**Kick-off memo: robotic VR walking boots**

We run safety training in virtual reality at clients' sites. Trainees get a clear floor of about 3 m square and soon walk out of it. We need motorised overshoes, strapped over the trainee's own ankle-high work boots, that carry each foot back as he walks. Our workshop builds and repairs its own field equipment, so it will build these too.

**Targets**
- 30 pairs a year, with at most €6,000 of parts and bought-in work in a pair.
- Wearer up to 100 kg, who at times stands on one boot.
- Footwear from 245 to 290 mm long outside.
- Cancels walking at 1.2 m/s in any direction and speed changes of 1 m/s². The direction of drive turns without end, at 360 degrees a second.
- The foot lands and leaves pitched by up to 20 degrees. The sole bends by at least 30 degrees.
- Foot no more than 100 mm above the floor. No more than 4.5 kg a boot, with battery and tracker.
- A 15-minute session on one battery a boot.
- If the radio link or a controller fails, the drives lose power. A boot without power must not roll away under a standing wearer.
- A technician changes a drive on site within 30 minutes, with hand tools.

**Must fit**
- Our 18 V, 2 Ah slide-on tool batteries: 106 x 74 mm in plan, 42 mm high with their rails, 380 g.
- Our trackers: 100 mm across, 89 g, with a 1/4-20 UNC socket and a locating hole 14 mm from it. One goes on each boot and one on each shin.

**Where it works**
Flat, dry indoor floors, often dusty. The boots travel by van every week and are strapped on by people who have never seen them before.

The designer's answer:

## What one step asks of a boot

1. **Load.** 100 kg weighs 981 N. I take a walking peak of 1.28 times that, 1260 N. As the foot rolls, this can stand on one tyre or one caster alone.
2. **Pull.** 100 kg at 1 m/s² takes 100 N, and about 3% rolling drag adds 30 N: 130 N a boot.

## Rolling any way under a foot that bends

3. **Two round drive modules a boot, under heel and toe.** Each swivels endlessly and has two driven wheels on one axis.
   - Omni-wheels need no swivel, but a 40 mm one has rollers of about 12 mm on 3 mm pins. 1260 N bends such a pin to 1260 x 12 / 8 / 2.65 mm³ = 710 MPa.
   - One steered wheel on the swivel axis has to scrub round: 1000 N x 0.7 x 3 mm = 2.1 N m. Two wheels turning at different speeds steer the loaded module by rolling.
4. **Wheels of 40 mm.** The tyre's top is level with the deck's underside. Deck, swivel and an 18 mm sole put the foot at 85 mm. A 60 mm wheel would make it 105.
5. **Wheel drive.** Four wheels share 130 N, or 0.65 N m each.
   - Motor: 0.0133 N m/A x 6 A x 10.85 x 0.94 = 0.8 N m rated, so a boot pulls 160 N. Its winding gives 720 rpm/V. One of 430 would take 15.9 V for 1.2 m/s, and a loaded pack gives about 16 V.
   - Drivers: the motor peaks at 12.6 A, above the 8 A of a one-chip driver, so each has six separate transistors.
   - Wheel bearings: two 608 side by side in each hub, 1.37 kN static each. A tilted tyre puts about 1.1 kN on one of them, and a 688 would hold only 0.7 kN.
   - Gears: 13/39 and 13/47 teeth, module 0.6, in hardened 42CrMo4.
   - Axle: 8 mm, drilled 4 mm. On a tilted tyre 1260 N acts about 17.3 mm outside the gear plate's boss and gives 460 MPa.
   - The overhung wheel pulls the motor plate from the deck with up to 1260 x 20.7 / 11 = 2.4 kN, so that plate hangs on three M3 screws of class 10.9.
6. **Swivel drive.** Two 3 W gearmotors walk round a fixed 85-tooth gear at 5:1 and aim the module in the air.
   - 360 degrees a second takes 300 of their 330 rpm.
   - Each pinion slips at 0.17 N m, above the motor's 0.13 at stall, so a harder wrench spares the gearbox.
   - A 60 x 76 x 8 four-point bearing carries the wearer. A caster's rollers touch the floor up to 69 mm off the axis, which puts 87 N m on it.
   - A slip ring passes power and data, as a wound cable would end the rotation.
7. **Four casters a module** catch the pitched foot.
   - They stand 1.5 mm off a level floor, and 0.5 mm shims come out as the tyres wear.
   - The skirt is bevelled at 25 degrees, so only tyres and rollers touch.
   - With 1260 N on one caster, its thrust bearing (2.2 kN static) and two needle bearings (1.2 kN each) hold while both rollers touch. One roller alone would be 5% over. At 20 degrees of pitch the load passes 8.6 mm from the lower end of the stem's bush and bends the 6 mm stem with 510 MPa.
   - The 7075 deck is 4 mm thick, and 5.2 mm along the caster arms: 1260 x 19 mm over a 33 x 5.2 section is 160 MPa, or 195 with the caster's 4 mm of trail pointing outward.

## A sole that bends and changes length

8. **Sandwich sole.** Plates of 3 and 2 mm lie on a 13 mm printed core. With 630 N acting 35 mm ahead of the module's screws, each toe skin carries 22 N m / 15.5 mm = 1.4 kN, under 8 MPa. Carbon plate would be idle at that stress, so the cost aim picks phenolic laminate.
9. **Flex bridge.** A 7075 beam hangs between heel and toe on two hinges of 20 degrees each. One hinge would have to fold 30 degrees in one place.
10. **Length slide.** Two 8 mm hard-anodised 7075 rods run in four lined bushes over 48 mm.
    - I allow 500 N on the rear hinge, which lies under the arch of the foot. At full length the rods then see 500 x 56 mm = 28 N m, or 280 MPa.
    - A 180 N gas spring pushes the slide out, and a wire rope to a ratchet buckle holds it in. The toe wheels' peak pull is 2 x 1.7 / 0.02 = 170 N. The 10 N in hand are less than a gas spring's usual tolerance, so the toe motors' peak has to be capped lower to keep the rope taut. A slide held by cross screws would need a tool.
11. **Holding the boot.** Padded bows at heel and toe slide on rods in the side walls and are clamped by knobs. Two ratchet straps hold the foot down.

## Battery, leads and stopping

12. **The battery lies upside down above the toe.** Behind the heel, its 42 mm would lengthen the tail that passes the other leg, where the boards and the buckle sit. The price is 380 g at the toe.
13. **Leads.** A 16 AWG battery lead runs outside the bridge to the heel. The toe module's feed returns along the sole and arches over the hinges. Each has slack for flex and slide.
14. **Stopping.** The drives have 18 V only while the controller pulses a line and a 1.5 s timer runs, which the radio chip restarts with each message. Without them, transistors join the motor phases through 10 A limiters. A friction brake on each of eight wheels would add parts where there is little room, yet the check below calls for it.

## Making 30 pairs a year

- **PA12 powder printing:** skirts, cores, walls, dock, enclosure and light rings. At 60 or 120 of each a year, moulds would not pay. Bush and caster seats are drilled or reamed afterwards.
- **Routed phenolic laminate:** sole plates and rims, with corners that the cutter can reach.
- **Milled 7075:** decks, gearbox plates, bridge and slide bar. The deck is cut from above in one set-up and countersunk from below.
- **Turned 6061:** wheel hubs, posts, housings and rings.
- **Turned or hobbed steel:** axles, stems and drive gears. Roller pins are case-hardened and ground.
- **Moulded TPU:** tyres, formed on their hubs.
- **Bought:** motors, bearings, slip rings, gas springs, straps, buckles and contact blocks.

One module serves heel and toe, left and right, so 120 a year are alike.

## Assembly and service

1. Dowel each gearbox together and press up the slip clutches.
2. Fit tier posts, swivel motors, slip ring, gearboxes and board to the deck, and plug in the leads.
3. Add the skirt with its casters, then wheels, axles and gear guards.
4. Add the bearing housing, the top tier with bearing and central gear, the light ring and the clamp ring.
5. Build the heel sole round the slide, then walls, electronics, bridge and toe.
6. Bolt on the modules, add the dock, lay the leads, and fit tracker, cover and battery.

A module comes off with six M4 screws, reached from inside the boot, and one plug, which for the heel lies behind the rear cover. A wheel drops out below once its guard and axle are off.

## Check against the brief

- **100 kg on one boot:** the stresses above stay under yield, about 900 MPa for tempered 42CrMo4 and 500 for 7075, and under the laminate's strength of about 100. Fatigue has to be worked out, first for the hard-anodised rods. To be tested: the swivel bearing under 87 N m, the wheel bearings under up to 675 N each on a level tyre and about 1.1 kN on a tilted one, and the slide rods under a stiff boot that puts more than 500 N between the modules. Missed when a caster lands on one roller, which puts 1260 N on a needle bearing of 1.2 kN. A bearing 8 mm long would be stronger, but its roller, 2 mm wider, would sweep 15.1 mm round the stem in a well of 14.6 mm, so its room has to be worked out.
- **Footwear 245 to 290 mm:** met, 219 to 319 mm. The heel bow bears 79 to 91 mm above the footplate, so it suits only high footwear.
- **1.2 m/s:** met by the sums, also on a tired battery, and to be tested. At rated pull it takes 8.6 V plus 0.8 V in the winding, and the controller ends the session when the loaded pack falls to 14 V.
- **1 m/s²:** met flat-footed, 160 N against 130. Missed at heel strike and toe-off, where a module on its casters neither drives nor grips. A foot can slip there, so nobody walks without a fall-arrest harness on an overhead frame. Both travel with the boots and are not yet priced. A pitch hinge on each module must keep its tyres down. The module's edge, 80 mm out and 9 mm under the sole, then needs 80 x tan 20° - 9 = 20 mm of height where 15 are left, so the hinge's room has to be worked out.
- **360 degrees a second, endless:** endless is met. The speed is to be tested against seal drag in the air: the motors have about 0.12 N m left at the swivel, and more drag would call for faster ones. On the floor at 1.2 m/s the outer wheel needs 1.6 m/s. That takes 11.5 V plus 0.8 V in the winding and leaves 1.7 V of a tired pack's 14 V for leads, slip ring and drivers. Their losses are still to be added up, so this isn't shown yet.
- **Pitch 20 degrees:** met, 25.
- **Bend 30 degrees:** the hinges give 40, but it is to be tested on a wearer. The bend swings the battery back toward the shin, most closely at the shortest length. At 30 degrees its rear edge then stands 80 mm ahead of the heel swivel, where the model's bare shin reaches 75 in the level boot and 83 in the one with its heel raised. A work boot's shaft needs more, so the dock must move forward or the slide's shortest settings be blocked. The front hinge lies at about 60% of the shoe's length, behind the ball of the foot.
- **Foot height 100 mm:** 85 mm as drawn. The pitch hinges would make it 105, so this stays open until they fit into 15 mm.
- **4.5 kg a boot:** to be weighed. The budget is 7.3 kg for the pair with ankle trackers, about 3.5 kg a boot. Adding up the parts suggests nearer 4, which leaves about 0.5 kg for brakes, pitch hinges and stronger roller bearings.
- **15 minutes:** to be tested. 36 Wh allows 144 W on average.
- **Power off on a fault:** designed in for a hung controller or a broken wire, and for a lost radio link. The controller's software alone might go on pulsing without the link, so the timer cuts the drives 1.5 s after the last message. The motors need 1.2 s of that to slow the boot from 1.2 m/s, so the controller starts to slow it after 0.2 s without a message. Both are to be tested.
- **No rolling without power:** missed. The motors only damp, and 100 N makes a boot creep at about 0.1 m/s. The wearer straps in seated and stands up with the power on. Each wheel motor needs a spring-applied brake that grips only once the boot has almost stopped; room, weight and the current that holds it off are still to be found.
- **Drive change in 30 minutes:** to be tested.
- **Dust:** open. The swivel bearings are sealed and the vents under the motors have mesh, but those in the light rings, rear cover and heel cap still need it.
- **Weekly van travel:** to be tried on the road. A carrying case is still to be designed.
- **First-time wearers:** four knobs, two straps and a length buckle a boot need no tool, but newcomers have yet to try them.
- **Battery and tracker fits:** met for the trackers, with a 1/4-20 screw and a pin 14 mm away on the boot, and a bought band with a 1/4-20 stud on the shin. The dock's rails and latch are to be tried on a battery.
- **€6,000:** not costed, and eight brakes, four pitch hinges and the fall-arrest harness with its frame come on top. Phenolic plates, printed parts without moulds and one common module serve it.

The brakes, the pitch hinges, the stronger roller bearings, the shin's clearance from the battery and the other vents' mesh are not in the model below yet. I won't release it without all of them.

design.py (build123d, millimetres) builds the pieces and their assembly, and ends with product, the parts list, where each made piece names the folder of its shop programs. Its other words: bodies: what moves as one, the first standing still; joins: how the copies of a body hold; joints: a tree, each at 0 in the pose drawn; stops: copies that meet at the end of a range; couples: gears, screws, belts and cables; cables: drawn only; order: each copy with the way it comes from, and how far; show: about six seconds of the product at work; stands: false if it is held, hung or bolted down; mounted: what a wall, door or bench holds; carries: the load of its use; yearly: how many are made in a year; spec: the ratings, loads, sizes and flows of such a product; drives: what moves each axis; harnesses: wires and cables with their ends, holds and runs, cut to length. Part 1 of 3:

FILE: design.py
"""A pair of robotic walking boots for virtual reality, each on two swivelling drive modules."""
import math
from collections import defaultdict

from build123d import *


# Boot frame: origin on the floor under the heel swivel, x forward, y left, z up.
UP, DOWN, FORE, AFT, LEFT, RIGHT = (0, 0, 1), (0, 0, -1), (1, 0, 0), (-1, 0, 0), (0, 1, 0), (0, -1, 0)
SIDES = (1, -1)
CUT = Mode.SUBTRACT


def polar(r, angle):
    return r * math.cos(math.radians(angle)), r * math.sin(math.radians(angle))


def pitch_circle(r, count, start=0):
    return [polar(r, start + 360 * k / count) for k in range(count)]


def both_sides(*points):
    return [(x, side * y) for side in SIDES for x, y in points]


def half_turn(*points):
    return [(side * x, side * y) for side in SIDES for x, y in points]


STANCE = {"left": Location(), "right": Pos(-152, -235, 64) * Rot(0, 0, -3) * Rot(0, 11.5, 0)}
SHINS = {"left": Pos(40, 0, 292) * Rot(0, 8, 0), "right": Pos(-35, -235, 354) * Rot(0, 24, 0) * Rot(0, 0, -15)}
SHIN_R, BAND_WIDTH = 46, 40

# ---- Screws
PITCH = {1.6: 0.35, 2: 0.4, 2.5: 0.45, 3: 0.5, 4: 0.7, 5: 0.8, 6: 1}
CLEAR = {1.6: 1.8, 2: 2.1, 2.5: 2.9, 3: 3.4, 4: 4.5, 5: 5.5}
SINK = {2.2: 3.8, 3: 6.72, 4: 8.96}  # ISO 7050 and ISO 10642 heads
PILOT, SMALL_PILOT = 2.3, 1.75  # for thread-forming screws 2.9 and 2.2

# ---- Drive module, about its swivel axis
MODULE_R, SKIRT_WALL = 80, 1.6
SKIRT_Z, PAN_Z, SEAM_Z, RING_Z, RING_TOP, MODULE_TOP = 9, 10.3, 14.4, 41, 58, 66
STRIKE, BEVEL_R, BEVEL_SWEEP = 25, 71, 50  # up to this pitch, at any swivel angle, only tyres and rollers touch the floor
WHEEL_R, LOBE_R, LOBE_Y, LOBE_BEVEL_R = 20, 15, 73.5, 67
VENT_AT, VENT_LENGTH, VENT_PITCH, VENTS = (27, -4.5), 29, 6, 9  # under each motor, behind a dust mesh
DECK_R, DECK_HALF, DECK_Z, DECK_TOP = 77.5, 51, 40, 44
ARM_TOP, PAD_CORNER = 45.2, 4  # the deck is thicker from the casters to behind the tier posts: 160 MPa across an arm whose caster carries 1260 N
DECK_PADS = [[(27, -26), (31, -33), (90, -33), (90, 33), (31, 33), (27, 26)], [(-4.2, 38.8), (4.2, 38.8), (4.2, 65), (-4.2, 65)]]
BOARD_Z, MODULE_BOARD_T, BOARD_R = 46, 1.2, 73
HOUSING_Z, RACE_Z, RACE_TOP = 54, 55.5, 63.5
RACE_BORE, RACE_OUTSIDE, RACE_SEAT = 60, 76, 76.02  # thin-section four-point bearing 60 x 76 x 8 in an H7 seat
TIER_POSTS, TIER_POST_D, TIER_SPIGOT, TIER_SOCKET = pitch_circle(43, 6, 30), 8, 5, 1.5  # their spigots centre the housing on the deck
MODULE_BOLTS, GEAR_SCREWS = pitch_circle(25, 6), pitch_circle(25, 3, 30)
SPIGOT_D = 40
SLIP_SCREWS = pitch_circle(17.5, 3, 90)
SKIRT_SCREWS, SKIRT_HEAD_Z = both_sides((55, 46), (-55, 46)), 14
BOARD_SCREWS = half_turn((53.5, 38), (-24, 30), (9, 25))
SOCKETS = {"supply": (-10, 29.5), "phases": (53, 0), "hall": (27, 9.5), "swivel": (41, 43.6), "floor": (39, 55.5)}  # under the module board
NOTCH_HALF = 14  # between the deck's caster arms
DECK_NOTCH = [(47, -7), (59, -NOTCH_HALF), (90, -NOTCH_HALF), (90, NOTCH_HALF), (59, NOTCH_HALF), (47, 7)]  # wheel motor's plug
DECK_WINDOWS = [[(20, 6), (34, 6), (34, 13), (20, 13)],  # Hall sensors' plug
                [(-20, 20), (0, 20), (0, 34), (-20, 34)],  # slip ring's plug, with its latch toward the middle
                [(30, 36.5), (49.5, 36.5), (49.5, 65), (30, 65)],  # swivel motor's plug
                [(-49, 44), (-29, 44), (-29, 65), (-49, 65)],
                *[[(side * x, y) for x, y in ((59, 37), (68, 30), (71, 18), (90, 18), (90, 65), (59, 65))] for side in SIDES]]

# ---- Wheel drive, as it lies on the left; the right one is the same, turned half round
DRIVE_MODULE, PINION_TEETH, IDLER_TEETH, WHEEL_TEETH, SHIFT, BACKLASH = 0.6, 13, 39, 47, 0.3, 0.06
MOTOR_Z, MOTOR_D, MOTOR_LENGTH, MOTOR_HOLES = 25.5, 28, 38, 19
IDLER_X = -math.sqrt((DRIVE_MODULE * (PINION_TEETH + WHEEL_TEETH) / 2) ** 2 - (MOTOR_Z - WHEEL_R) ** 2)
MOTOR_X = IDLER_X - DRIVE_MODULE * (PINION_TEETH + IDLER_TEETH) / 2
PLATE_T, PLATE_Z, MOTOR_PLATE_Y, GEAR_PLATE_Y = 5, 12, 34, 45
MOTOR_PLATE_SCREWS, GEAR_PLATE_SCREWS = (-40, -22, 5), (-22, 14)
MOTOR_PLATE_THREAD = 7  # the overhung wheel pulls the motor plate away from the deck, so it hangs on M3 screws of class 10.9, tightened to 1.4 N m
MOTOR_PLATE_ROW = [(x, MOTOR_PLATE_Y + PLATE_T / 2) for x in MOTOR_PLATE_SCREWS]
GEAR_PLATE_ROW = [(x, GEAR_PLATE_Y + PLATE_T / 2) for x in GEAR_PLATE_SCREWS]
DOWELS, DOWEL_D, DOWEL_LENGTH = [(-27.3, 36.7), (6, 28)], 3, 4  # x and z of the shouldered dowels that hold both plates in line
HUB_Y, HUB_WIDTH, HUB_D, GEAR_SEAT_D, WHEEL_GEAR_T, TYRE_FROM, TYRE_TO = 51.1, 21.5, 28, 22, 6, 8.5, 21
GEAR_STOP_D, GEAR_STOP_TO = 25, 6.7  # the shoulder behind the wheel gear is stepped, clear of the idler pinion's teeth
AXLE_D, AXLE_LENGTH, IDLER_SEAT, WHEEL_SEAT, WHEEL_BEARING_T = 8, 36.5, 8.99, 21.99, 7
BEARINGS_FROM = HUB_WIDTH - 2 * WHEEL_BEARING_T  # two bearings 608 side by side: a tilted tyre puts about 1.1 kN on one of them
AXLE_THREAD, AXLE_SOCKET, AXLE_BOSS = 7, 2.5, 11  # the thread draws the shank's shoulder tight into a boss of the motor plate
AXLE_Y = MOTOR_PLATE_Y + AXLE_THREAD
SENSOR_X, SENSOR_Z = 29, 30
GUARD_T, GUARD_R, GUARD_SCREWS = 1.4, 15.5, [(-26, 62), (26, 62), (19, 45)]
BAFFLE = (HUB_Y + WHEEL_GEAR_T + 0.75, HUB_Y + TYRE_FROM - 0.75)  # the wall between gears and tyre
UNMESH = 1.5  # a wheel goes in this far from its pinion

# ---- Swivel drive
SWIVEL_MODULE, CENTRAL_TEETH, SWIVEL_TEETH, SWIVEL_ANGLE = 0.8, 85, 17, 60
SWIVEL_AT = polar(SWIVEL_MODULE * (CENTRAL_TEETH + SWIVEL_TEETH) / 2, SWIVEL_ANGLE)
SWIVEL_SCREWS = [(SWIVEL_AT[0] + dx, SWIVEL_AT[1]) for dx in (-4.5, 4.5)]  # N20 face: M1.6, 9 apart
SWIVEL_HEAD_D, SWIVEL_HEAD_Z, SWIVEL_HUB_Z = 3.4, 42.8, 45
# A disc spring presses each pinion against its hub's head with 190 N. It slips at 0.17 N m: over the motor's 0.13 at stall, under the 0.25 that its gears bear
COLLAR_D, COLLAR_T, COLLAR_BORE, CLUTCH_D, CLUTCH_HEAD_D, CLUTCH_HEAD_T = 9, 3.4, 4.5, 5.1, 8, 1
DISC_D, DISC_BORE, DISC_T, DISC_FITTED = 10, 5.2, 0.4, 0.5  # DIN 2093 B10, 0.7 high when free
CENTRAL_Z, CENTRAL_FACE, DATUM_R = 49.7, 4, 21
POLE_RING_R, POLE_RING_T, POLE_RING_Z = 15, 1.5, 48.8  # its face runs 0.5 above the angle sensor
STUB_LENGTH, STUB_FLATS = 15, 5
STUB_SLOT, STUB_SLOT_WIDTH, STUB_LEAD_IN = [(-4, 0), (4, 0)], STUB_FLATS + 0.2, 0.7

# ---- Casters, which roll and swivel freely. At heel strike and toe-off one of them may carry the wearer alone, 1260 N. On a level boot they stand 1.5 above the floor:
# a tyre sinks 0.7 under 500 N, which leaves 0.8 for wear, and 1.3 with the shims out
CASTER_X, CASTER_Y, CASTER_GAP = 60, 25, 1.5
CASTERS = both_sides((CASTER_X, CASTER_Y), (-CASTER_X, CASTER_Y))
ROLLER_R, ROLLER_WIDTH, ROLLER_PLAY, TRAIL, BLADE = 7, 7.2, 0.1, 4, 3
ROLLER_Y, ROLLER_Z = BLADE / 2 + ROLLER_PLAY, ROLLER_R + CASTER_GAP
BLADE_Z, NOSE, CROWN_Z, CROWN_TOP = 4.2, (7.7, 14), 16.2, 18.2
STEM_D, THRUST_D, THRUST_T, CASTER_BUSH_D, CASTER_BUSH_LENGTH = 6, 12, 4.5, 8, 15  # thrust bearing F6-12M under a bush 6 x 8 x 15
CASTER_POST_Z = CROWN_TOP + THRUST_T
STEM_TOP = CASTER_POST_Z + CASTER_BUSH_LENGTH + 0.2
TOWER_TOP, SHIM_T, CASTER_SPIGOT = 38, 0.5, 10  # the post bears on the deck, so metal alone sets a caster's height
PIN_D, PIN_SEAT, NEEDLE_D, NEEDLE_WIDTH = 6, 5.98, 10, 6  # needle bearing HK0606 on a hardened pin 6 h5

# ---- Soles
SOLE_Z, UNDER_SKIN, SKIN, FOOT_Z = 67, 2, 3, 85
CORE_Z, CORE_TOP = SOLE_Z + UNDER_SKIN, FOOT_Z - SKIN
HALF, CORNER = 78, 26  # half width; where a straight side meets the round end
SOLE_R = math.hypot(HALF, CORNER)
WALL_T = 15
WALL_Y, INSIDE = HALF - WALL_T / 2, HALF - WALL_T
HEEL_FRONT, BAR_LENGTH, BEAM_LENGTH, TOE_REAR = 63, 18, 20, -63
SHORTER, LONGER = 20, 28  # travel of the length slide; with the positioners it takes shoes up to 319 long
BAR_X = HEEL_FRONT + SHORTER
BEAM_X = BAR_X + BAR_LENGTH + BEAM_LENGTH / 2
TOE_X = BEAM_X + BEAM_LENGTH / 2 - TOE_REAR
ROD_D, ROD_Y, ROD_Z, ROD_LENGTH, ROD_THREAD, BUSH_LENGTH = 8, 44, 76, 114, 10, 10
ROD_SOCKET, BUSH_SEAT = 8, 10.1  # the shank sits in the slide bar, so the thread carries no bending
BUSHES = (8, HEEL_FRONT - BUSH_LENGTH)
CLIP_AT, CLIP_T = BAR_X + ROD_SOCKET - BUSHES[0] + LONGER, 0.7  # from the rod's shoulder
ROPE_D, ROPE_HOLE, ROPE_Y, ROPE_Z, ROPE_BEND, STOP_D, STOP_DEPTH = 2, 2.5, -24, 71.5, 9, 5, 8  # the nylon-coated wire rope from the slide bar to the sizing strap
ROPE_BLOCK, ROPE_RIB = 14, 5
GAS_D, GAS_LENGTH, GAS_X, GAS_Y, GAS_Z, GAS_STUD, GAS_THREAD = 12, 82, -22, -31, 75.5, 5, 7  # the gas spring that pushes the slide out against the rope
LEAD_HOLES = both_sides((-62, 17))
BUMPER_T, BUMPER_FROM, BUMPER_SCREW_X, NOSE_SCREWS = 1.2, 14, 23, (-33, 33)

# ---- Flex bridge
PIVOT_X, PIVOT_RISE, FLEX = 20, 12, 20
LINK_T, LINK_FOOT, LUG_T, LUG_R, EAR_RISE = 6, 6, 8, 8, 26
LUG_SCREWS, LINK_SCREWS, LINK_SCREW_Y = (-5, 5), (-4.5, 4.5), 72.5
LUG_Y = HALF - LUG_T / 2

# ---- Walls, posts and shoe positioners
HEEL_WALL = dict(x=11, length=74, top=202, window=50, window_z=170, screws=31)
TOE_WALL = dict(x=-8, length=68, top=150, window=38, window_z=121, screws=27)
WALL_FEET, WINDOW_HEIGHT, SHELL = 27, 38, 1.5
TOE_NOTCH = (34, 4)  # length and depth of the notch under the toe rim
INSERT_HOLE, INSERT_LENGTH = 5.6, 8  # heat-set insert M4
POST_D, POST_THREAD = 7, 9
HEEL_POSTS, TOE_POSTS = both_sides((54, WALL_Y)), both_sides(polar(75, 48), polar(75, 19))
GUIDE_D, GUIDE_PITCH, GUIDE_LENGTH = 5, 24, 66
CARRIAGE_LENGTH, CARRIAGE_T, BOW_KEY, BOW_SCREWS, BOW_SCREW_Y = 18, 15.6, 2, (-5, 5), -1.5
CLAMP_WIDTH, CLAMP_LENGTH, CLAMP_T, CLAMP_VEE, THUMB_LENGTH = 8, 31, 5, 2, 12
CLAMP_Y = GUIDE_D / math.sqrt(2) - CLAMP_VEE  # the clamp bar's inner face, with a rod in each of its vees
BOW_Y, HEEL_BOW, TOE_BOW = WALL_Y - CARRIAGE_T / 2, 46, 70
LEAD_Z, LEAD_TIE = 122, 31  # where the battery lead enters the heel

# ---- Electronics enclosure at the back of the heel
CUP_DEPTH, COVER_T, COVER_TOP, CAP_T = 26, 2, 186, 5
CUP_FEET, CAP_SCREWS = both_sides((-51, 40)), both_sides((-51, 40))
COVER_SCREWS = [(-78, 0, 93), (-64, 42, 172), (-64, -42, 172)]
PANEL_X, POWER_Z, CONTROL_Z, BOARD_T = -58, 132, 180, 1.6
POWER_SIZE, CONTROL_SIZE = (52, 52), (60, 40)
POWER_HOLES, CONTROL_HOLES = [(-22, 22), (22, 22), (0, -22)], [(-26, -16), (26, -16), (-26, 9), (26, 9)]
SWITCH = Plane((*polar(SOLE_R - 1, 150), 150), x_dir=UP, z_dir=(*polar(1, 150), 0))  # the seat of its head
CUP_TIE = (-42.8, 52, 99)  # lug for the tie of the tracker's lead
BUCKLE_X, BUCKLE_Z, BUCKLE_PAD, BUCKLE_SCREWS, SIZING_FROM, SIZING_TO = -83, 130, 4.6, (-14, 14), -21, 56
NIPPLE_D, NIPPLE_AT = 6, SIZING_FROM + 8

# ---- Straps
STRAP_WIDTH, STRAP_T, STRAP_LEG, NUT_LENGTH, STRAP_HOLES = 24, 2.5, 16, 6, (13, 26)
INSTEP = dict(at=(HEEL_WALL["x"] + WALL_FEET, 0, 106), lean=33, rise=88)
FOREFOOT = dict(at=(BEAM_X, 0, FOOT_Z + EAR_RISE), lean=30, rise=48)

# ---- Battery and dock, about the toe swivel
RIM_TOP = TOE_WALL["top"] + SKIN
BATTERY_X, BATTERY_LENGTH, BATTERY_WIDTH, BATTERY_Z, BATTERY_TOP = 26, 106, 74, 177, 207
RAIL_Z, RAIL_T, RAIL_HALF, NECK_HALF, RAIL_END, RAIL_GRIP = 165, 4.5, 26, 22, 70, 38
DOCK_REAR, DOCK_FRONT, DOCK_HALF, LATCH = -4, 76, 35, 3
DOCK_SCREWS = both_sides((4, 30), (56, 30))
CONTACT_X, CONTACT_Z, CONTACT_HALF, BLADE_Y, FUSE_X = 44, 156, 15, 9, 48.5
CONTACT_SCREW_X, CONTACT_SCREW_Y, CONTACT_SCREW_Z = 64.5, 33, 160

# ---- Tracker and its damped mount
TRACKER_X, TRACKER_Z, USB_R, USB_Z = 6, 119, 33, 9
DAMPERS, DAMPER_LENGTH, MOUNT_T = pitch_circle(50, 3, 30), 8, 3
MOUNT_SCREWS, MOUNT_DROP = (-14, 14), 7  # along the heel wall from its middle, and under the tracker's centre


# ======== Features that many pieces share; each works on the part that is being built
def block(x0, x1, y0, y1, z0, z1, mode=Mode.ADD):
    with Locations(((x0 + x1) / 2, (y0 + y1) / 2, (z0 + z1) / 2)):
        Box(abs(x1 - x0), abs(y1 - y0), abs(z1 - z0), mode=mode)


def boss(d, start, way, length, mode=Mode.ADD):
    with Locations(Plane(start, z_dir=way)):
        Cylinder(d / 2, length, align=(Align.CENTER, Align.CENTER, Align.MIN), mode=mode)


def bosses(d, points, z0, z1, mode=Mode.ADD):
    with Locations(*[(x, y, (z0 + z1) / 2) for x, y in points]):
        Cylinder(d / 2, abs(z1 - z0), mode=mode)


def countersinks(size, points, z, way=-1):
    r = SINK[size] / 2
    with Locations(*[Plane((x, y, z), z_dir=(0, 0, way)) for x, y in points]):
        Cone(r, size / 2, r - size / 2, align=(Align.CENTER, Align.CENTER, Align.MIN), mode=CUT)


def drilled(d, start, way, depth):
    boss(d, start, way, depth, CUT)
    with Locations(Plane(Vector(start) + Vector(way) * depth, z_dir=way)):
        Cone(d / 2, 0, 0.3 * d, align=(Align.CENTER, Align.CENTER, Align.MIN), mode=CUT)


def tapped(size, start, way, depth):
    """A blind thread with three pitches of drilled hole behind it."""
    boss(size, start, way, depth, CUT)
    boss(size - PITCH[size], start, way, depth + 3 * PITCH[size], CUT)


def slab(sketch, z0, z1, mode=Mode.ADD, plane=Plane.XY):
    extrude(plane.offset(z0) * sketch, z1 - z0, dir=plane.z_dir, mode=mode)


def turned(profile, mode=Mode.ADD, at=(0, 0)):
    revolve(Pos(*at) * (Plane.XZ * outline(profile)), Axis((*at, 0), UP), mode=mode)


def outline(points, radius=0, inside=()):
    """inside: the corners that a 10 mm cutter has to reach."""
    if sum(a[0] * b[1] - a[1] * b[0] for a, b in zip(points, points[1:] + points[:1])) < 0:
        points = points[::-1]
    with BuildSketch() as sketch:
        Polygon(*points, align=None)
        for corner in inside:
            fillet(sketch.vertices().sort_by_distance((*corner, 0))[0], 6)
        if radius:
            fillet([v for v in sketch.vertices() if any(math.dist((v.X, v.Y), p) < 0.001 for p in points)], radius)
    return sketch.sketch


def track(points, width):
    with BuildSketch() as sketch:
        for a, b in zip(points, points[1:]):
            run = Vector(*b) - Vector(*a)
            with Locations(Vector(*a) + run / 2):
                SlotCenterToCenter(run.length, width, rotation=math.degrees(math.atan2(run.Y, run.X)))
    return sketch.sketch


def arc_slots(r, width, count, start, sweep, z0, z1):
    with BuildSketch() as slots:
        for k in range(count):
            with BuildLine(mode=Mode.PRIVATE):
                arc = CenterArc((0, 0), r, start + 360 * k / count - sweep / 2, sweep)
            SlotArc(arc, width)
    slab(slots.sketch, z0, z1, CUT)


def ring_profile(bore, outside, length, edge=0.3):
    r, big = bore / 2, outside / 2
    return [(r, edge), (r + edge, 0), (big - edge, 0), (big, edge), (big, length - edge), (big - edge, length), (r + edge, length), (r, length - edge)]


def tip_r(module, teeth, shift=0):
    return module * (teeth / 2 + 1 + shift)


def gear_teeth(module, teeth, z0, z1, shift=0):
    """Cuts involute teeth of 20 degrees into a blank; one tooth lies on +x."""
    pressure, pitch_r = math.radians(20), module * teeth / 2
    base, root, tip = pitch_r * math.cos(pressure), pitch_r + module * (shift - 1.25), tip_r(module, teeth, shift) + 0.02
    involute = lambda a: math.tan(a) - a
    thick = module * (math.pi / 2 + 2 * shift * math.tan(pressure)) - BACKLASH
    half = lambda r: math.degrees(thick / (2 * pitch_r) + involute(pressure) - involute(math.acos(min(base / r, 1))))
    flank = [polar(r, half(r)) for r in (root, (root + tip) / 2, tip)]
    other = [polar(r, 360 / teeth - half(r)) for r in (root, (root + tip) / 2, tip)]
    with BuildSketch() as gap:
        with BuildLine():
            ThreePointArc(*flank)
            Polyline(flank[2], polar(tip + module, 180 / teeth), other[2])
            ThreePointArc(*other[::-1])
            Line(other[0], flank[0])
        make_face()
    with BuildSketch() as gaps:
        with PolarLocations(0, teeth):
            add(gap.sketch)
    slab(gaps.sketch, z0, z1, CUT)


def round_piece(profile):
    with BuildPart() as piece:
        turned(profile)
    return piece.part


# ======== Drive module: bottom tier
def upright_slot(r):
    """Round a wheel's axis and open below, with room to bring the wheel into mesh."""
    return track([(UNMESH / 2, -WHEEL_R), (UNMESH / 2, WHEEL_R)], 2 * r + UNMESH)


def rim_bevel(low, high, mode=Mode.ADD):
    """A layer from low to high above the bevel under the skirt's rim: a cone fore and aft, which runs out flat toward the wheels."""
    run = 16
    rise = run * math.tan(math.radians(STRIKE))
    layer = Plane.XZ * outline([(BEVEL_R, SKIRT_Z + low), (BEVEL_R + run, SKIRT_Z + rise + low), (BEVEL_R + run, SKIRT_Z + rise + high), (BEVEL_R, SKIRT_Z + high)])
    for middle in (0, 180):
        revolve(Rot(0, 0, middle - BEVEL_SWEEP) * layer, Axis.Z, 2 * BEVEL_SWEEP, mode=mode)
        for side in SIDES:
            angle = middle + side * BEVEL_SWEEP
            extrude(Rot(0, 0, angle) * layer, 40, dir=(*polar(1, angle + side * 90), 0), mode=mode)


def make_skirt():
    inner, tower = MODULE_R - SKIRT_WALL, THRUST_D / 2 + 1.5
    across = {side: Plane((0, 0, 0), x_dir=(side, 0, 0), z_dir=(0, -side, 0)) for side in SIDES}
    with BuildPart() as skirt:
        turned([(0, SKIRT_Z), (MODULE_R + 2, SKIRT_Z), (MODULE_R + 2, RING_Z), (inner, RING_Z), (inner, PAN_Z), (0, PAN_Z)])
        for side in SIDES:  # closed wheel wells keep the tyres' dirt from the gears
            slab(upright_slot(WHEEL_R + 2), -BAFFLE[1], -BAFFLE[0], plane=across[side])
            slab(upright_slot(WHEEL_R + 2) - upright_slot(WHEEL_R + 1), -MODULE_R - 1, -BAFFLE[1], plane=across[side])
        rim_bevel(-1, SKIRT_WALL)
        for x, y in CASTERS:  # caster wells and towers
            turned([(0, SKIRT_Z), (15.8, SKIRT_Z), (15.4, 11.4), (14.2, 14), (12.2, 16.2), (9.6, 17.6), (tower, 19), (tower, TOWER_TOP), (0, TOWER_TOP)], at=(x, y))
            slab(track([(x, y), (1.25 * x, 1.25 * y)], 1.2), SKIRT_Z, TOWER_TOP)
        turned([(0, SKIRT_Z), (MODULE_R + 2, SKIRT_Z), (MODULE_R + 2, RING_Z), (DECK_R, RING_Z), (DECK_R, DECK_TOP), (0, DECK_TOP)], Mode.INTERSECT)
        bosses(5.4, half_turn(*GUARD_SCREWS), SKIRT_Z, 15)
        bosses(SMALL_PILOT, half_turn(*GUARD_SCREWS), SKIRT_Z, 15, CUT)
        bosses(6.6, SKIRT_SCREWS, SKIRT_Z, DECK_Z)
        bosses(9, SKIRT_SCREWS, SKIRT_Z, SKIRT_HEAD_Z + 3)
        bosses(CLEAR[3], SKIRT_SCREWS, SKIRT_Z, DECK_Z, CUT)
        bosses(6.2, SKIRT_SCREWS, SKIRT_Z, SKIRT_HEAD_Z, CUT)
        rim_bevel(-10, 0, CUT)
        for side in SIDES:
            block(-side * (WHEEL_R + 1), side * (WHEEL_R + 1 + UNMESH), side * BAFFLE[1], side * LOBE_Y, 0, PAN_Z, CUT)  # openings for tyre, hub and gear
            slab(upright_slot(HUB_D / 2 + 0.6), -BAFFLE[1], -BAFFLE[0], CUT, across[side])
            block(-side * GUARD_R, side * (GUARD_R + UNMESH), side * (HUB_Y - 0.8), side * BAFFLE[0], 0, PAN_Z, CUT)
            block(side * (SENSOR_X - 4), side * (SENSOR_X + 4), side * 49, side * 55, 0, PAN_Z, CUT)  # the ground sensor looks through here
            with Locations((side * VENT_AT[0], side * VENT_AT[1], SKIRT_Z)), GridLocations(0, VENT_PITCH, 1, VENTS):
                Box(VENT_LENGTH, VENT_PITCH / 2, 2 * (PAN_Z - SKIRT_Z), mode=CUT)
            boss(2 * LOBE_R, (0, side * LOBE_Y, WHEEL_R), (0, side, 0), 8)  # axle lobe
            boss(10.5, (0, side * LOBE_Y, WHEEL_R), (0, -side, 0), 0.5)  # bears on the inner ring only
            boss(AXLE_D + 0.2, (0, side * 70, WHEEL_R), (0, side, 0), 12, CUT)
            boss(11.6, (0, side * (AXLE_Y + AXLE_LENGTH), WHEEL_R), (0, side, 0), 5, CUT)
        turned([(0, 0), (LOBE_BEVEL_R, 0), (MODULE_R, (MODULE_R - LOBE_BEVEL_R) * math.tan(math.radians(STRIKE))), (MODULE_R, DECK_TOP), (0, DECK_TOP)], Mode.INTERSECT)
        for at in CASTERS:  # the narrow gap round the crown shields the thrust bearing
            turned([(0, SKIRT_Z), (14.6, SKIRT_Z), (14.2, 11), (13.2, 13.3), (11.5, 15.2), (9.2, 16.4), (THRUST_D / 2 + 0.4, 17), (THRUST_D / 2 + 0.4, CASTER_POST_Z), (THRUST_D / 2, CASTER_POST_Z + 0.4),
                    (THRUST_D / 2, TOWER_TOP), (0, TOWER_TOP)], CUT, at)
        bosses(1.2, both_sides(*[polar(MODULE_R, a) for a in (75, 105)]), SKIRT_Z, RING_Z, CUT)  # seams beside the lobes
        arc_slots(MODULE_R + 0.2, 1, 2, 0, 150, SEAM_Z, SEAM_Z + 0.6)  # seam of the bottom plate
        arc_slots(MODULE_R + 0.2, 1, 2, 0, 150, RING_Z - 2.6, RING_Z - 2)  # seam under the light ring
    return skirt.part


def make_vent_mesh():
    with BuildPart() as mesh:
        Box(VENT_LENGTH + 4, VENTS * VENT_PITCH + 2, 0.3, align=(Align.CENTER, Align.CENTER, Align.MIN))
    return mesh.part


def make_gear_guard():
    # frames the tyre and closes the gears' room from below, 3 above the floor and 1 from the teeth
    with BuildPart() as guard:
        slab(outline([(-20, 47), (14, 47), (14, 41), (23.5, 41), (23.5, 56), (30, 59), (30, 64), (21, 72), (-21, 72), (-30, 64), (-30, 59)], 1.5), SKIRT_Z - GUARD_T, SKIRT_Z)
        block(-18.5, 18.5, BAFFLE[1], LOBE_Y, 0, SKIRT_Z, CUT)
        boss(2 * (GUARD_R + 1.5), (0, BAFFLE[1], WHEEL_R), RIGHT, BAFFLE[1] - HUB_Y + 2.3)
        block(-20, 20, 30, 70, SKIRT_Z, RING_Z, CUT)
        block(-HUB_D / 2 - 0.3, HUB_D / 2 + 0.3 + UNMESH, *BAFFLE, SKIRT_Z, 13.5)  # tongue in the baffle's slot
        boss(2 * GUARD_R, (0, BAFFLE[0], WHEEL_R), RIGHT, BAFFLE[0] - HUB_Y + 0.8, CUT)
        boss(HUB_D + 1.2, (0, BAFFLE[0], WHEEL_R), LEFT, 2, CUT)
        bosses(2.4, GUARD_SCREWS, 0, SKIRT_Z, CUT)
        countersinks(2.2, GUARD_SCREWS, SKIRT_Z - GUARD_T, 1)
    return guard.part


DOWEL_HOLES, GEAR_PLATE_HOLES = [(x, -z) for x, z in DOWELS], [(-10, -34), (-1, -33), (21.5, -32.5)]


def make_motor_plate():
    """Lies in its drive with x forward and y down from the floor's level; z runs outward."""
    with BuildPart() as plate:
        slab(outline([(-45, -DECK_Z), (10, -DECK_Z), (10, -20), (4, -PLATE_Z - 1), (-24, -17), (-28, -PLATE_Z), (-38, -PLATE_Z), (-45, -22)], 2.5, [(-24, -17)]), 0, PLATE_T)
        bosses(11, [(MOTOR_X, -MOTOR_Z)], 0, PLATE_T, CUT)  # pilot of the motor
        bosses(CLEAR[3], [(MOTOR_X, -MOTOR_Z + side * MOTOR_HOLES / 2) for side in SIDES], 0, PLATE_T, CUT)
        bosses(7, [(IDLER_X, -MOTOR_Z)], 0, PLATE_T, CUT)
        bosses(IDLER_SEAT, [(IDLER_X, -MOTOR_Z)], 1, PLATE_T, CUT)  # seat of bearing 684
        bosses(AXLE_BOSS, [(0, -WHEEL_R)], PLATE_T, AXLE_THREAD + AXLE_SOCKET)
        bosses(AXLE_D, [(0, -WHEEL_R)], AXLE_THREAD, AXLE_THREAD + AXLE_SOCKET, CUT)
        bosses(5, [(0, -WHEEL_R)], 0, AXLE_THREAD, CUT)
        bosses(DOWEL_D, DOWEL_HOLES, 0, PLATE_T, CUT)
        for x in MOTOR_PLATE_SCREWS:
            tapped(3, (x, -DECK_Z, PLATE_T / 2), LEFT, MOTOR_PLATE_THREAD)
    return plate.part


def make_gear_plate():
    with BuildPart() as plate:
        slab(outline([(-31, -DECK_Z), (34, -DECK_Z), (34, -25), (18, -25), (6, -PLATE_Z), (-8, -PLATE_Z), (-23, -19), (-31, -33)], 2.5, [(18, -25)]), 0, PLATE_T)
        bosses(10.5, [(0, -WHEEL_R)], PLATE_T, PLATE_T + 1)  # bears on the wheel's spacer
        bosses(AXLE_D, [(0, -WHEEL_R)], 0, PLATE_T + 1, CUT)
        bosses(7, [(IDLER_X, -MOTOR_Z)], 0, PLATE_T, CUT)
        bosses(IDLER_SEAT, [(IDLER_X, -MOTOR_Z)], 0, PLATE_T - 1, CUT)  # seat of bearing 684
        bosses(7, GEAR_PLATE_HOLES, 0, PLATE_T, CUT)
        bosses(2.5, [(SENSOR_X, -SENSOR_Z)], 0, PLATE_T, CUT)
        bosses(DOWEL_D, DOWEL_HOLES, 0, PLATE_T, CUT)
        for x in GEAR_PLATE_SCREWS:
            tapped(2.5, (x, -DECK_Z, PLATE_T / 2), LEFT, 6)
    return plate.part


PINION_R = tip_r(DRIVE_MODULE, PINION_TEETH, SHIFT)
PINION_FACE, PINION_HUB_R, SET_SCREW_Z = (3.4, 9), 3.3, 1.7
MOTOR_PINION = [(1.52, 0.2), (1.72, 0), (PINION_HUB_R, 0), (PINION_HUB_R, PINION_FACE[0]), (PINION_R, PINION_FACE[0]), (PINION_R, PINION_FACE[1]), (1.52, PINION_FACE[1])]
IDLER_R = tip_r(DRIVE_MODULE, IDLER_TEETH, -SHIFT)
IDLER_GEAR = [(1.99, 0.2), (2.19, 0), (2.75, 0), (2.75, 0.8), (IDLER_R, 0.8), (IDLER_R, 5.1), (2.75, 5.1), (2.75, 5.9), (2.19, 5.9), (1.99, 5.7)]
IDLER_FACE, IDLER_HOLES, IDLER_HOLE_D = (15.5, 22), pitch_circle(6.5, 6), 5
IDLER_SHAFT = [(0, 0), (1.7, 0), (2.002, 0.5), (2.002, 14), (2.7, 14), (2.7, IDLER_FACE[0]), (PINION_R, IDLER_FACE[0]), (PINION_R, IDLER_FACE[1]), (0, IDLER_FACE[1])]  # journal 4 k5
WHEEL_GEAR = ring_profile(GEAR_SEAT_D, 2 * tip_r(DRIVE_MODULE, WHEEL_TEETH, -SHIFT), WHEEL_GEAR_T)
# both bearings 608 go in from outside, against a shoulder that meets the outer ring only; under the gear, whose press fit shrinks it, the bore is relieved
WHEEL_HUB = [(8.2, 0.3), (8.5, 0), (GEAR_SEAT_D / 2 - 0.3, 0), (GEAR_SEAT_D / 2 + 0.025, 0.8), (GEAR_SEAT_D / 2 + 0.025, WHEEL_GEAR_T),
             (GEAR_STOP_D / 2, WHEEL_GEAR_T), (GEAR_STOP_D / 2, GEAR_STOP_TO), (HUB_D / 2, GEAR_STOP_TO), (HUB_D / 2, HUB_WIDTH),
             (WHEEL_SEAT / 2 + 0.3, HUB_WIDTH), (WHEEL_SEAT / 2, HUB_WIDTH - 0.3), (WHEEL_SEAT / 2, BEARINGS_FROM), (9.7, BEARINGS_FROM), (9.7, BEARINGS_FROM - 0.5),
             (8.2, BEARINGS_FROM - 0.5)]
WHEEL_SPACER = [(4.1, 0.4), (4.5, 0), (5.25, 0), (5.25, 3), (7.9, 3), (7.9, 5), (5.25, 5), (5.25, BEARINGS_FROM), (4.1, BEARINGS_FROM)]  # its flange keeps it in line until the axle is in
PLATE_GAP, DOWEL_R = GEAR_PLATE_Y - MOTOR_PLATE_Y - PLATE_T, DOWEL_D / 2 + 0.01
GEARBOX_DOWEL = [(0, -DOWEL_LENGTH), (1.2, -DOWEL_LENGTH), (DOWEL_R, 0.6 - DOWEL_LENGTH), (DOWEL_R, 0), (2.5, 0), (2.5, PLATE_GAP), (DOWEL_R, PLATE_GAP), (DOWEL_R, PLATE_GAP + DOWEL_LENGTH - 0.6),
                 (1.2, PLATE_GAP + DOWEL_LENGTH), (0, PLATE_GAP + DOWEL_LENGTH)]
AXLE = [(0, -AXLE_THREAD), (2, -AXLE_THREAD), (2.5, 0.5 - AXLE_THREAD), (2.5, -1.2), (1.9, -1.2), (1.9, 0), (3.7, 0), (AXLE_D / 2 - 0.01, 0.4), (AXLE_D / 2 - 0.01, AXLE_LENGTH),
        (5.5, AXLE_LENGTH), (5.5, AXLE_LENGTH + 1.7), (5, AXLE_LENGTH + 2.2), (0, AXLE_LENGTH + 2.2)]
AXLE_KEY, AXLE_KEY_DEPTH, AXLE_DRILLED = 4, 4, 30


def make_motor_pinion():
    with BuildPart() as pinion:
        turned(MOTOR_PINION)
        gear_teeth(DRIVE_MODULE, PINION_TEETH, *PINION_FACE, SHIFT)
        boss(2, (0, 0, SET_SCREW_Z), FORE, 5, CUT)
    return pinion.part


def make_idler_gear():
    with BuildPart() as gear:
        turned(IDLER_GEAR)
        gear_teeth(DRIVE_MODULE, IDLER_TEETH, 0, 6, -SHIFT)
        bosses(IDLER_HOLE_D, IDLER_HOLES, 0, 6, CUT)
    return gear.part


def make_idler_shaft():
    with BuildPart() as shaft:
        turned(IDLER_SHAFT)
        gear_teeth(DRIVE_MODULE, PINION_TEETH, *IDLER_FACE, SHIFT)
    return shaft.part


def make_wheel_gear():
    with BuildPart() as gear:
        turned(WHEEL_GEAR)
        gear_teeth(DRIVE_MODULE, WHEEL_TEETH, 0, WHEEL_GEAR_T, -SHIFT)
    return gear.part


def make_wheel_hub():
    return round_piece(WHEEL_HUB)


def make_wheel_spacer():
    return round_piece(WHEEL_SPACER)


def make_gearbox_dowel():
    return round_piece(GEARBOX_DOWEL)


def make_tyre():
    with BuildPart() as tyre:
        bosses(2 * WHEEL_R, [(0, 0)], TYRE_FROM, TYRE_TO)
        fillet(tyre.edges().filter_by(GeomType.CIRCLE), 2.5)
        bosses(HUB_D, [(0, 0)], 0, HUB_WIDTH, CUT)
    return tyre.part


def make_wheel_axle():
    head = AXLE[-1][1]
    with BuildPart() as axle:
        turned(AXLE)
        turned([(0, -AXLE_THREAD), (0.8, -AXLE_THREAD), (0, 1.3 - AXLE_THREAD)], CUT)  # centre hole
        bosses(AXLE_KEY, [(0, 0)], head - AXLE_DRILLED, head, CUT)
        with BuildSketch(Plane.XY.offset(head)):
            RegularPolygon(AXLE_KEY / 2, 6, major_radius=False)
        extrude(amount=-AXLE_KEY_DEPTH, mode=CUT)
    return axle.part


STEM_R, STEM_THREAD = STEM_D / 2 - 0.01, 7.2
CASTER_STEM = [(0, BLADE_Z), (6.5, BLADE_Z), (8.5, BLADE_Z + 2), (8.5, 10.5), (THRUST_D / 2, 15.5), (THRUST_D / 2, CROWN_TOP), (STEM_R + 0.3, CROWN_TOP), (STEM_R, CROWN_TOP + 0.3),
               (STEM_R, STEM_TOP - 0.3), (STEM_R - 0.3, STEM_TOP), (0, STEM_TOP)]
PIN_END, NEEDLE_SEAT = ROLLER_Y + ROLLER_WIDTH + ROLLER_PLAY, NEEDLE_D - 0.05
ROLLER_PIN = [(0, -PIN_END), (PIN_D / 2 - 0.2, -PIN_END), (PIN_D / 2, 0.5 - PIN_END), (PIN_D / 2, PIN_END - 0.5), (PIN_D / 2 - 0.2, PIN_END), (0, PIN_END)]
ROLLER_BORE = PIN_D + 0.2  # its lip shields the needles, and runs behind the screw's head
CASTER_ROLLER = [(ROLLER_BORE / 2, 0), (ROLLER_R - 0.4, 0), (ROLLER_R, 0.4), (ROLLER_R, ROLLER_WIDTH - 0.4), (ROLLER_R - 0.4, ROLLER_WIDTH), (ROLLER_BORE / 2, ROLLER_WIDTH)]
POST_SHOULDER, POST_TOP, POST_R = DECK_Z - SHIM_T, DECK_Z + 3, THRUST_D / 2 + 0.025
CASTER_POST = [(CASTER_BUSH_D / 2, CASTER_POST_Z + 0.3), (CASTER_BUSH_D / 2 + 0.3, CASTER_POST_Z), (POST_R - 0.3, CASTER_POST_Z), (POST_R, CASTER_POST_Z + 0.8), (POST_R, TOWER_TOP), (6.8, TOWER_TOP),
               (6.8, POST_SHOULDER), (CASTER_SPIGOT / 2 - 0.05, POST_SHOULDER), (CASTER_SPIGOT / 2 - 0.05, POST_TOP - 0.8), (CASTER_SPIGOT / 2 - 0.45, POST_TOP), (CASTER_BUSH_D / 2, POST_TOP)]


def make_caster_stem():
    x, z = NOSE
    with BuildPart() as stem:
        turned(CASTER_STEM)
        for side in SIDES:
            block(-9, 9, side * BLADE / 2, side * 9, 0, CROWN_Z, CUT)
        slab(outline([(x - z, 0), (x + z, 0), NOSE]), -BLADE, BLADE, CUT, Plane.XZ)  # the nose is cut back at 45 degrees
        boss(PIN_SEAT, (-TRAIL, -BLADE, ROLLER_Z), LEFT, 2 * BLADE, CUT)
        tapped(4, (0, 0, STEM_TOP), DOWN, STEM_THREAD)
    return stem.part


def make_roller_pin():
    with BuildPart() as axle:
        turned(ROLLER_PIN)
        bosses(3, [(0, 0)], -PIN_END, PIN_END, CUT)  # tapped from both ends
    return axle.part


def make_caster_post():
    return round_piece(CASTER_POST)


def make_caster_roller():
    """Stands on the face that runs beside the blade."""
    with BuildPart() as roller:
        turned(CASTER_ROLLER)
        turned([(0, 0), (NEEDLE_SEAT / 2 + 0.3, 0), (NEEDLE_SEAT / 2, 0.3), (NEEDLE_SEAT / 2, NEEDLE_WIDTH), (0, NEEDLE_WIDTH)], CUT)
    return roller.part


# ======== Drive module: middle and top tiers
DECK_HOLES = {CLEAR[2.5]: half_turn(*GEAR_PLATE_ROW), CLEAR[1.6]: half_turn(*SWIVEL_SCREWS), CLEAR[3]: TIER_POSTS + half_turn(*MOTOR_PLATE_ROW), 4.1: half_turn(SWIVEL_AT),
              CASTER_SPIGOT: CASTERS, 24: [(0, 0)], 11: half_turn((14, 17), (21, -3)), 9: half_turn((-12, 43.5))}
DECK_THREADS = {3: SKIRT_SCREWS, 2.5: SLIP_SCREWS + BOARD_SCREWS}
TIER_GAP, TIER_SPIGOT_R = HOUSING_Z - ARM_TOP, TIER_SPIGOT / 2 - 0.02
TIER_POST = [(0, 0.2 - TIER_SOCKET), (2.2, 0.2 - TIER_SOCKET), (TIER_SPIGOT_R, 0.5 - TIER_SOCKET), (TIER_SPIGOT_R, 0), (TIER_POST_D / 2, 0), (TIER_POST_D / 2, TIER_GAP), (TIER_SPIGOT_R, TIER_GAP),
             (TIER_SPIGOT_R, TIER_GAP + 2.5), (2.1, TIER_GAP + 3), (0, TIER_GAP + 3)]
HOUSING = [(36, HOUSING_Z), (46.5, HOUSING_Z), (46.5, RACE_TOP - 0.5), (46.1, RACE_TOP - 0.1), (RACE_SEAT / 2 + 0.4, RACE_TOP - 0.1), (RACE_SEAT / 2, RACE_TOP - 0.8), (RACE_SEAT / 2, RACE_Z), (36, RACE_Z)]
CLAMP_RING = [(36, RACE_TOP), (48.5, RACE_TOP), (48.5, MODULE_TOP - 0.3), (48.2, MODULE_TOP), (36, MODULE_TOP)]
TOP_TIER = [(21, RACE_Z + 0.2), (RACE_BORE / 2 - 0.4, RACE_Z + 0.2), (RACE_BORE / 2, RACE_Z + 1), (RACE_BORE / 2, RACE_TOP), (32.5, RACE_TOP), (32.5, SOLE_Z), (SPIGOT_D / 2 - 0.05, SOLE_Z),
            (SPIGOT_D / 2 - 0.05, SOLE_Z + 1.4), (SPIGOT_D / 2 - 0.45, SOLE_Z + 1.8), (18, SOLE_Z + 1.8), (18, SOLE_Z - 1.5), (21, SOLE_Z - 1.5)]
TIER_HOLES, LIGHTENING_D = pitch_circle(25.5, 3, 81) + pitch_circle(25.5, 3, 99), 6
CENTRAL_R = tip_r(SWIVEL_MODULE, CENTRAL_TEETH)
CENTRAL_GEAR = [(0, CENTRAL_Z), (CENTRAL_R, CENTRAL_Z), (CENTRAL_R, CENTRAL_Z + CENTRAL_FACE), (32.5, CENTRAL_Z + CENTRAL_FACE), (32.5, RACE_Z), (20.95, RACE_Z), (20.95, RACE_Z + 1.5),
                (20.5, RACE_Z + 2), (0, RACE_Z + 2)]
SWIVEL_FACE = (4.4, 8.7)
SWIVEL_R, CLUTCH_FROM, CLUTCH_TO = tip_r(SWIVEL_MODULE, SWIVEL_TEETH), COLLAR_T + DISC_FITTED, SWIVEL_FACE[1] - CLUTCH_HEAD_T
CLUTCH_RECESS, COLLAR_SEAT_R, CLUTCH_R = CLUTCH_HEAD_D + 0.2, COLLAR_BORE / 2 + 0.012, CLUTCH_D / 2 - 0.02
SWIVEL_PINION = [(CLUTCH_D / 2, CLUTCH_FROM + 0.3), (CLUTCH_D / 2 + 0.3, CLUTCH_FROM), (5.3, CLUTCH_FROM), (5.3, SWIVEL_FACE[0]), (SWIVEL_R, SWIVEL_FACE[0]), (SWIVEL_R, SWIVEL_FACE[1]), (CLUTCH_D / 2, SWIVEL_FACE[1])]
CLUTCH_HUB = [(1.52, 0.2), (1.72, 0), (COLLAR_SEAT_R - 0.15, 0), (COLLAR_SEAT_R, 0.4), (COLLAR_SEAT_R, COLLAR_T), (CLUTCH_R, COLLAR_T), (CLUTCH_R, CLUTCH_TO), (CLUTCH_HEAD_D / 2, CLUTCH_TO),
              (CLUTCH_HEAD_D / 2, SWIVEL_FACE[1]), (1.52, SWIVEL_FACE[1])]
CLUTCH_COLLAR = ring_profile(COLLAR_BORE, COLLAR_D, COLLAR_T, 0.1)


def make_deck():
    with BuildPart() as deck:
        bosses(2 * DECK_R, [(0, 0)], DECK_Z, DECK_TOP)
        for side in SIDES:
            for pad in DECK_PADS:
                slab(outline([(side * x, side * y) for x, y in pad], PAD_CORNER), DECK_TOP, ARM_TOP)
        bosses(2 * DECK_R, [(0, 0)], DECK_Z, ARM_TOP, Mode.INTERSECT)
        for side in SIDES:
            block(-DECK_R, DECK_R, side * DECK_HALF, side * MODULE_R, DECK_Z, ARM_TOP, CUT)
            slab(outline([(side * x, y) for x, y in DECK_NOTCH], 10), DECK_Z, ARM_TOP, CUT)
            for window in DECK_WINDOWS:
                slab(outline([(side * x, side * y) for x, y in window], 3), DECK_Z, ARM_TOP, CUT)
        for d, points in (*DECK_HOLES.items(), *DECK_THREADS.items()):
            bosses(d, points, DECK_Z, ARM_TOP, CUT)
        bosses(SWIVEL_HEAD_D, half_turn(*SWIVEL_SCREWS), SWIVEL_HEAD_Z, DECK_TOP, CUT)
        bosses(TIER_SPIGOT, TIER_POSTS, ARM_TOP - TIER_SOCKET, ARM_TOP, CUT)
        countersinks(3, TIER_POSTS, DECK_Z, 1)
    return deck.part


def make_tier_post():
    with BuildPart() as post:
        turned(TIER_POST)
        bosses(3, [(0, 0)], TIER_POST[0][1], TIER_POST[-1][1], CUT)  # tapped from both ends
    return post.part


def make_bearing_housing():
    with BuildPart() as housing:
        turned(HOUSING)
        bosses(TIER_SPIGOT, TIER_POSTS, HOUSING_Z, RACE_TOP, CUT)
        arc_slots(42.6, 5.2, 6, 0, 42, HOUSING_Z, RACE_TOP)
    return housing.part

def make_clamp_ring():
    with BuildPart() as ring:
        turned(CLAMP_RING)
        bosses(CLEAR[3], TIER_POSTS, RACE_TOP, MODULE_TOP, CUT)
        countersinks(3, TIER_POSTS, MODULE_TOP)
    return ring.part


def make_top_tier():
    with BuildPart() as tier:
        turned(TOP_TIER)
        bosses(4, MODULE_BOLTS, RACE_Z, SOLE_Z, CUT)
        bosses(3, GEAR_SCREWS, RACE_Z, SOLE_Z, CUT)
        bosses(LIGHTENING_D, TIER_HOLES, RACE_Z, SOLE_Z, CUT)
    return tier.part


def make_central_gear():
    with BuildPart() as gear:
        turned(CENTRAL_GEAR)
        gear_teeth(SWIVEL_MODULE, CENTRAL_TEETH, CENTRAL_Z, CENTRAL_Z + CENTRAL_FACE)
        bosses(36, [(0, 0)], CENTRAL_Z + CENTRAL_FACE, RACE_TOP, CUT)
        bosses(2 * POLE_RING_R + 3.1, [(0, 0)], CENTRAL_Z, POLE_RING_Z + POLE_RING_T, CUT)
        slab(track(STUB_SLOT, STUB_SLOT_WIDTH), CENTRAL_Z, RACE_Z, CUT)  # holds the slip ring's stub by its flats
        chamfer(gear.edges(Select.LAST).group_by(Axis.Z)[0], STUB_LEAD_IN)
        bosses(4.1, [(DATUM_R, 0)], CENTRAL_Z, CENTRAL_Z + 2, CUT)
        bosses(CLEAR[3], GEAR_SCREWS, CENTRAL_Z, RACE_Z, CUT)
        countersinks(3, GEAR_SCREWS, CENTRAL_Z, 1)
    return gear.part


def make_swivel_pinion():
    with BuildPart() as pinion:
        turned(SWIVEL_PINION)
        gear_teeth(SWIVEL_MODULE, SWIVEL_TEETH, *SWIVEL_FACE)
        bosses(CLUTCH_RECESS, [(0, 0)], CLUTCH_TO, SWIVEL_FACE[1], CUT)
    return pinion.part


def make_clutch_hub():
    with BuildPart() as hub:
        turned(CLUTCH_HUB)
        boss(CLEAR[2], (0, 0, SET_SCREW_Z), FORE, 5, CUT)  # the collar's set screw passes to the shaft's flat
    return hub.part


def make_clutch_collar():
    with BuildPart() as collar:
        turned(CLUTCH_COLLAR)
        boss(2, (0, 0, SET_SCREW_Z), FORE, 5, CUT)
    return collar.part


def make_disc_spring():
    return round_piece([(DISC_BORE / 2, 0), (DISC_D / 2, DISC_FITTED - DISC_T), (DISC_D / 2, DISC_FITTED), (DISC_BORE / 2, DISC_T)])


def make_light_ring():
    inner = DECK_R + 0.4
    with BuildPart() as ring:
        turned([(inner, RING_Z), (MODULE_R, RING_Z), (MODULE_R, RING_TOP - 1), (MODULE_R - 1.2, RING_TOP + 0.3), (51, MODULE_TOP), (48.8, MODULE_TOP), (48.8, RACE_TOP), (46.9, RACE_TOP), (46.9, RACE_TOP - 1.5),
                (50.5, RACE_TOP - 1.5), (51.5, MODULE_TOP - 1.5), (MODULE_R - 1.4, RING_TOP - 1.2), (MODULE_R - 1.4, DECK_TOP + 1), (inner, DECK_TOP)])
        block(DECK_R - 4, DECK_R + 1, 0.3 - NOTCH_HALF, NOTCH_HALF - 0.3, RING_Z, DECK_TOP)  # key in the deck's notch
        with Locations(Rot(0, 0, 222)):  # vent
            block(MODULE_R - 4, MODULE_R + 1, -5, 5, BOARD_Z + 1, BOARD_Z + 8, CUT)
        with Locations(Rot(0, 0, -20)):  # vent in the cone
            block(MODULE_R - 10, MODULE_R - 3, -9, 9, RING_TOP - 1, MODULE_TOP, CUT)
    return ring.part


BOARD_CUTOUTS = {TIER_POST_D + 1: TIER_POSTS, 16.4: half_turn(SWIVEL_AT), 11: [(0, 0)]}


def make_module_board():
    with BuildPart() as board:
        bosses(2 * BOARD_R, [(0, 0)], 0, MODULE_BOARD_T)
        for d, points in (*BOARD_CUTOUTS.items(), (2.7, BOARD_SCREWS)):
            bosses(d, points, 0, MODULE_BOARD_T, CUT)
    return board.part


# ======== Drive module: bought units
def make_drive_motor():
    with BuildPart() as motor:
        bosses(MOTOR_D, [(0, 0)], -MOTOR_LENGTH, 0)
        chamfer(motor.edges().filter_by(GeomType.CIRCLE), 0.8)
        bosses(10.95, [(0, 0)], 0, 1.5)
        bosses(14.4, [(0, 0)], -MOTOR_LENGTH + 7, -5, CUT)
        bosses(3.05, [(0, 0)], -MOTOR_LENGTH + 2, 2, CUT)
        bosses(3, both_sides((0, MOTOR_HOLES / 2)), -4.5, 0, CUT)
    return motor.part


def make_drive_rotor():
    with BuildPart() as rotor:
        bosses(3, [(0, 0)], -MOTOR_LENGTH + 2.5, 10.8)
        bosses(14, [(0, 0)], -MOTOR_LENGTH + 7.1, -5.1)
        block(1, 2, -2, 2, 2, 11, CUT)
    return rotor.part


def make_swivel_motor():
    with BuildPart() as motor:
        bosses(12, [(0, 0)], -25, -9)
        block(-6, 6, -5, 5, -25, 0, Mode.INTERSECT)
        block(-6, 6, -5, 5, -9, 0)
        block(-6, 9, -5.5, 5.5, -29, -25)  # encoder
        bosses(4, [(0, 0)], 0, 0.7)
        bosses(3.05, [(0, 0)], -8, 1, CUT)
        bosses(6.2, [(0, 0)], -6.1, -3.9, CUT)
        bosses(1.6, half_turn((4.5, 0)), -3, 0, CUT)
    return motor.part


def make_swivel_motor_shaft():
    with BuildPart() as shaft:
        bosses(3, [(0, 0)], -7.8, 10)
        bosses(6, [(0, 0)], -6, -4)
        block(1, 2, -2, 2, 2, 10, CUT)
    return shaft.part


def make_swivel_bearing_inner_ring():
    r = RACE_BORE / 2
    return round_piece([(r, 0.4), (r + 0.4, 0), (r + 3, 0), (r + 3, 2), (r + 6, 4), (r + 3, 6), (r + 3, 8), (r + 0.4, 8), (r, 7.6)])


def make_swivel_bearing_outer_ring():
    r = RACE_OUTSIDE / 2
    return round_piece([(r, 0.4), (r - 0.4, 0), (r - 3, 0), (r - 3, 3.28), (r - 1.92, 4), (r - 3, 4.72), (r - 3, 8), (r - 0.4, 8), (r, 7.6)])


def make_slip_ring():
    with BuildPart() as capsule:
        bosses(22, [(0, 0)], -27, 0)
        bosses(44.5, [(0, 0)], -2.4, 0)
        bosses(2.8, SLIP_SCREWS, -3, 0, CUT)
        bosses(8.1, [(0, 0)], -25, 0, CUT)
        bosses(12.2, [(0, 0)], -22.1, -3.9, CUT)
    return capsule.part


def make_slip_ring_stub():
    with BuildPart() as stub:
        bosses(8, [(0, 0)], -24.8, STUB_LENGTH)
        bosses(12, [(0, 0)], -22, -4)
        for side in SIDES:
            block(-4, 4, side * STUB_FLATS / 2, side * 5, 9, STUB_LENGTH, CUT)
    return stub.part


def make_ground_sensor():
    """About its screw, with y down."""
    with BuildPart() as sensor:
        block(-4, 4, -4, 18, 0, 4)
        bosses(2.7, [(0, 0)], 0, 4, CUT)
        for x in (-2, 2):
            boss(2.8, (x, 18, 2), LEFT, 0.8)
    return sensor.part


def sole_outline(edge, inset=0):
    """Round at one end, cut square at x = edge."""
    way = math.copysign(1, edge)
    with BuildSketch() as sole:
        Circle(SOLE_R - inset)
        with Locations((way * (100 - CORNER + inset), 0)):
            Rectangle(200, 2 * (HALF - inset))
        with Locations((edge - way * (100 + inset), 0)):
            Rectangle(200, 2 * (HALF - inset), mode=Mode.INTERSECT)
    return sole.sketch


def wall_points(wall, spacing):
    return both_sides((wall["x"] - spacing, WALL_Y), (wall["x"] + spacing, WALL_Y))


TOE_LUG_SCREWS = both_sides(*[(BEAM_X + PIVOT_X - TOE_X + dx, LUG_Y) for dx in LUG_SCREWS])
HEEL_HOLES = {CLEAR[4]: MODULE_BOLTS + wall_points(HEEL_WALL, WALL_FEET), CLEAR[3]: HEEL_POSTS + CUP_FEET}
TOE_HOLES = {CLEAR[4]: MODULE_BOLTS + wall_points(TOE_WALL, WALL_FEET), CLEAR[3]: TOE_POSTS + TOE_LUG_SCREWS}
HEEL_WINDOWS = [[(50, 3), (50, 32), (28, 20)], [(47, 37), (22, 24), (22, 57)], [(50, 42), (50, 60), (27, 60)], [(-6, 33), (-6, 58), (-32, 40)]]
TOE_WINDOWS = [[(-54, 3), (-54, 32), (-30, 19)], [(-51, 38), (-22, 23), (-22, 57)], [(-15, 33), (-15, 59), (18, 59)], [(-3, 35), (28, 58), (44, 22)], [(34, 4), (70, 4), (54, 30)]]


def sole_plate(edge, holes, windows, top):
    with BuildPart() as plate:
        slab(sole_outline(edge), 0, SKIN if top else UNDER_SKIN)
        for side in SIDES:
            for window in windows:
                slab(outline([(x, side * y) for x, y in window], 2.5), 0, SKIN, CUT)
        for d, points in holes.items():
            bosses(d, points, 0, SKIN, CUT)
        if top:
            countersinks(4, MODULE_BOLTS, SKIN)
        else:
            bosses(SPIGOT_D, [(0, 0)], 0, SKIN, CUT)
    return plate.part


def make_heel_under_plate():
    return sole_plate(HEEL_FRONT, HEEL_HOLES, HEEL_WINDOWS + [[(-34, 3), (-73, 3), (-62, 30)]], False)


def make_heel_footplate():
    with BuildPart() as plate:
        add(sole_plate(HEEL_FRONT, HEEL_HOLES, HEEL_WINDOWS, True))
        for x, y in LEAD_HOLES:  # the modules' leads rise into the enclosure
            slab(track([(x, y - 5), (x, y + 5)], 13), 0, SKIN, CUT)
    return plate.part


def make_toe_under_plate():
    return sole_plate(TOE_REAR, TOE_HOLES, TOE_WINDOWS, False)


def make_toe_footplate():
    return sole_plate(TOE_REAR, TOE_HOLES, TOE_WINDOWS, True)
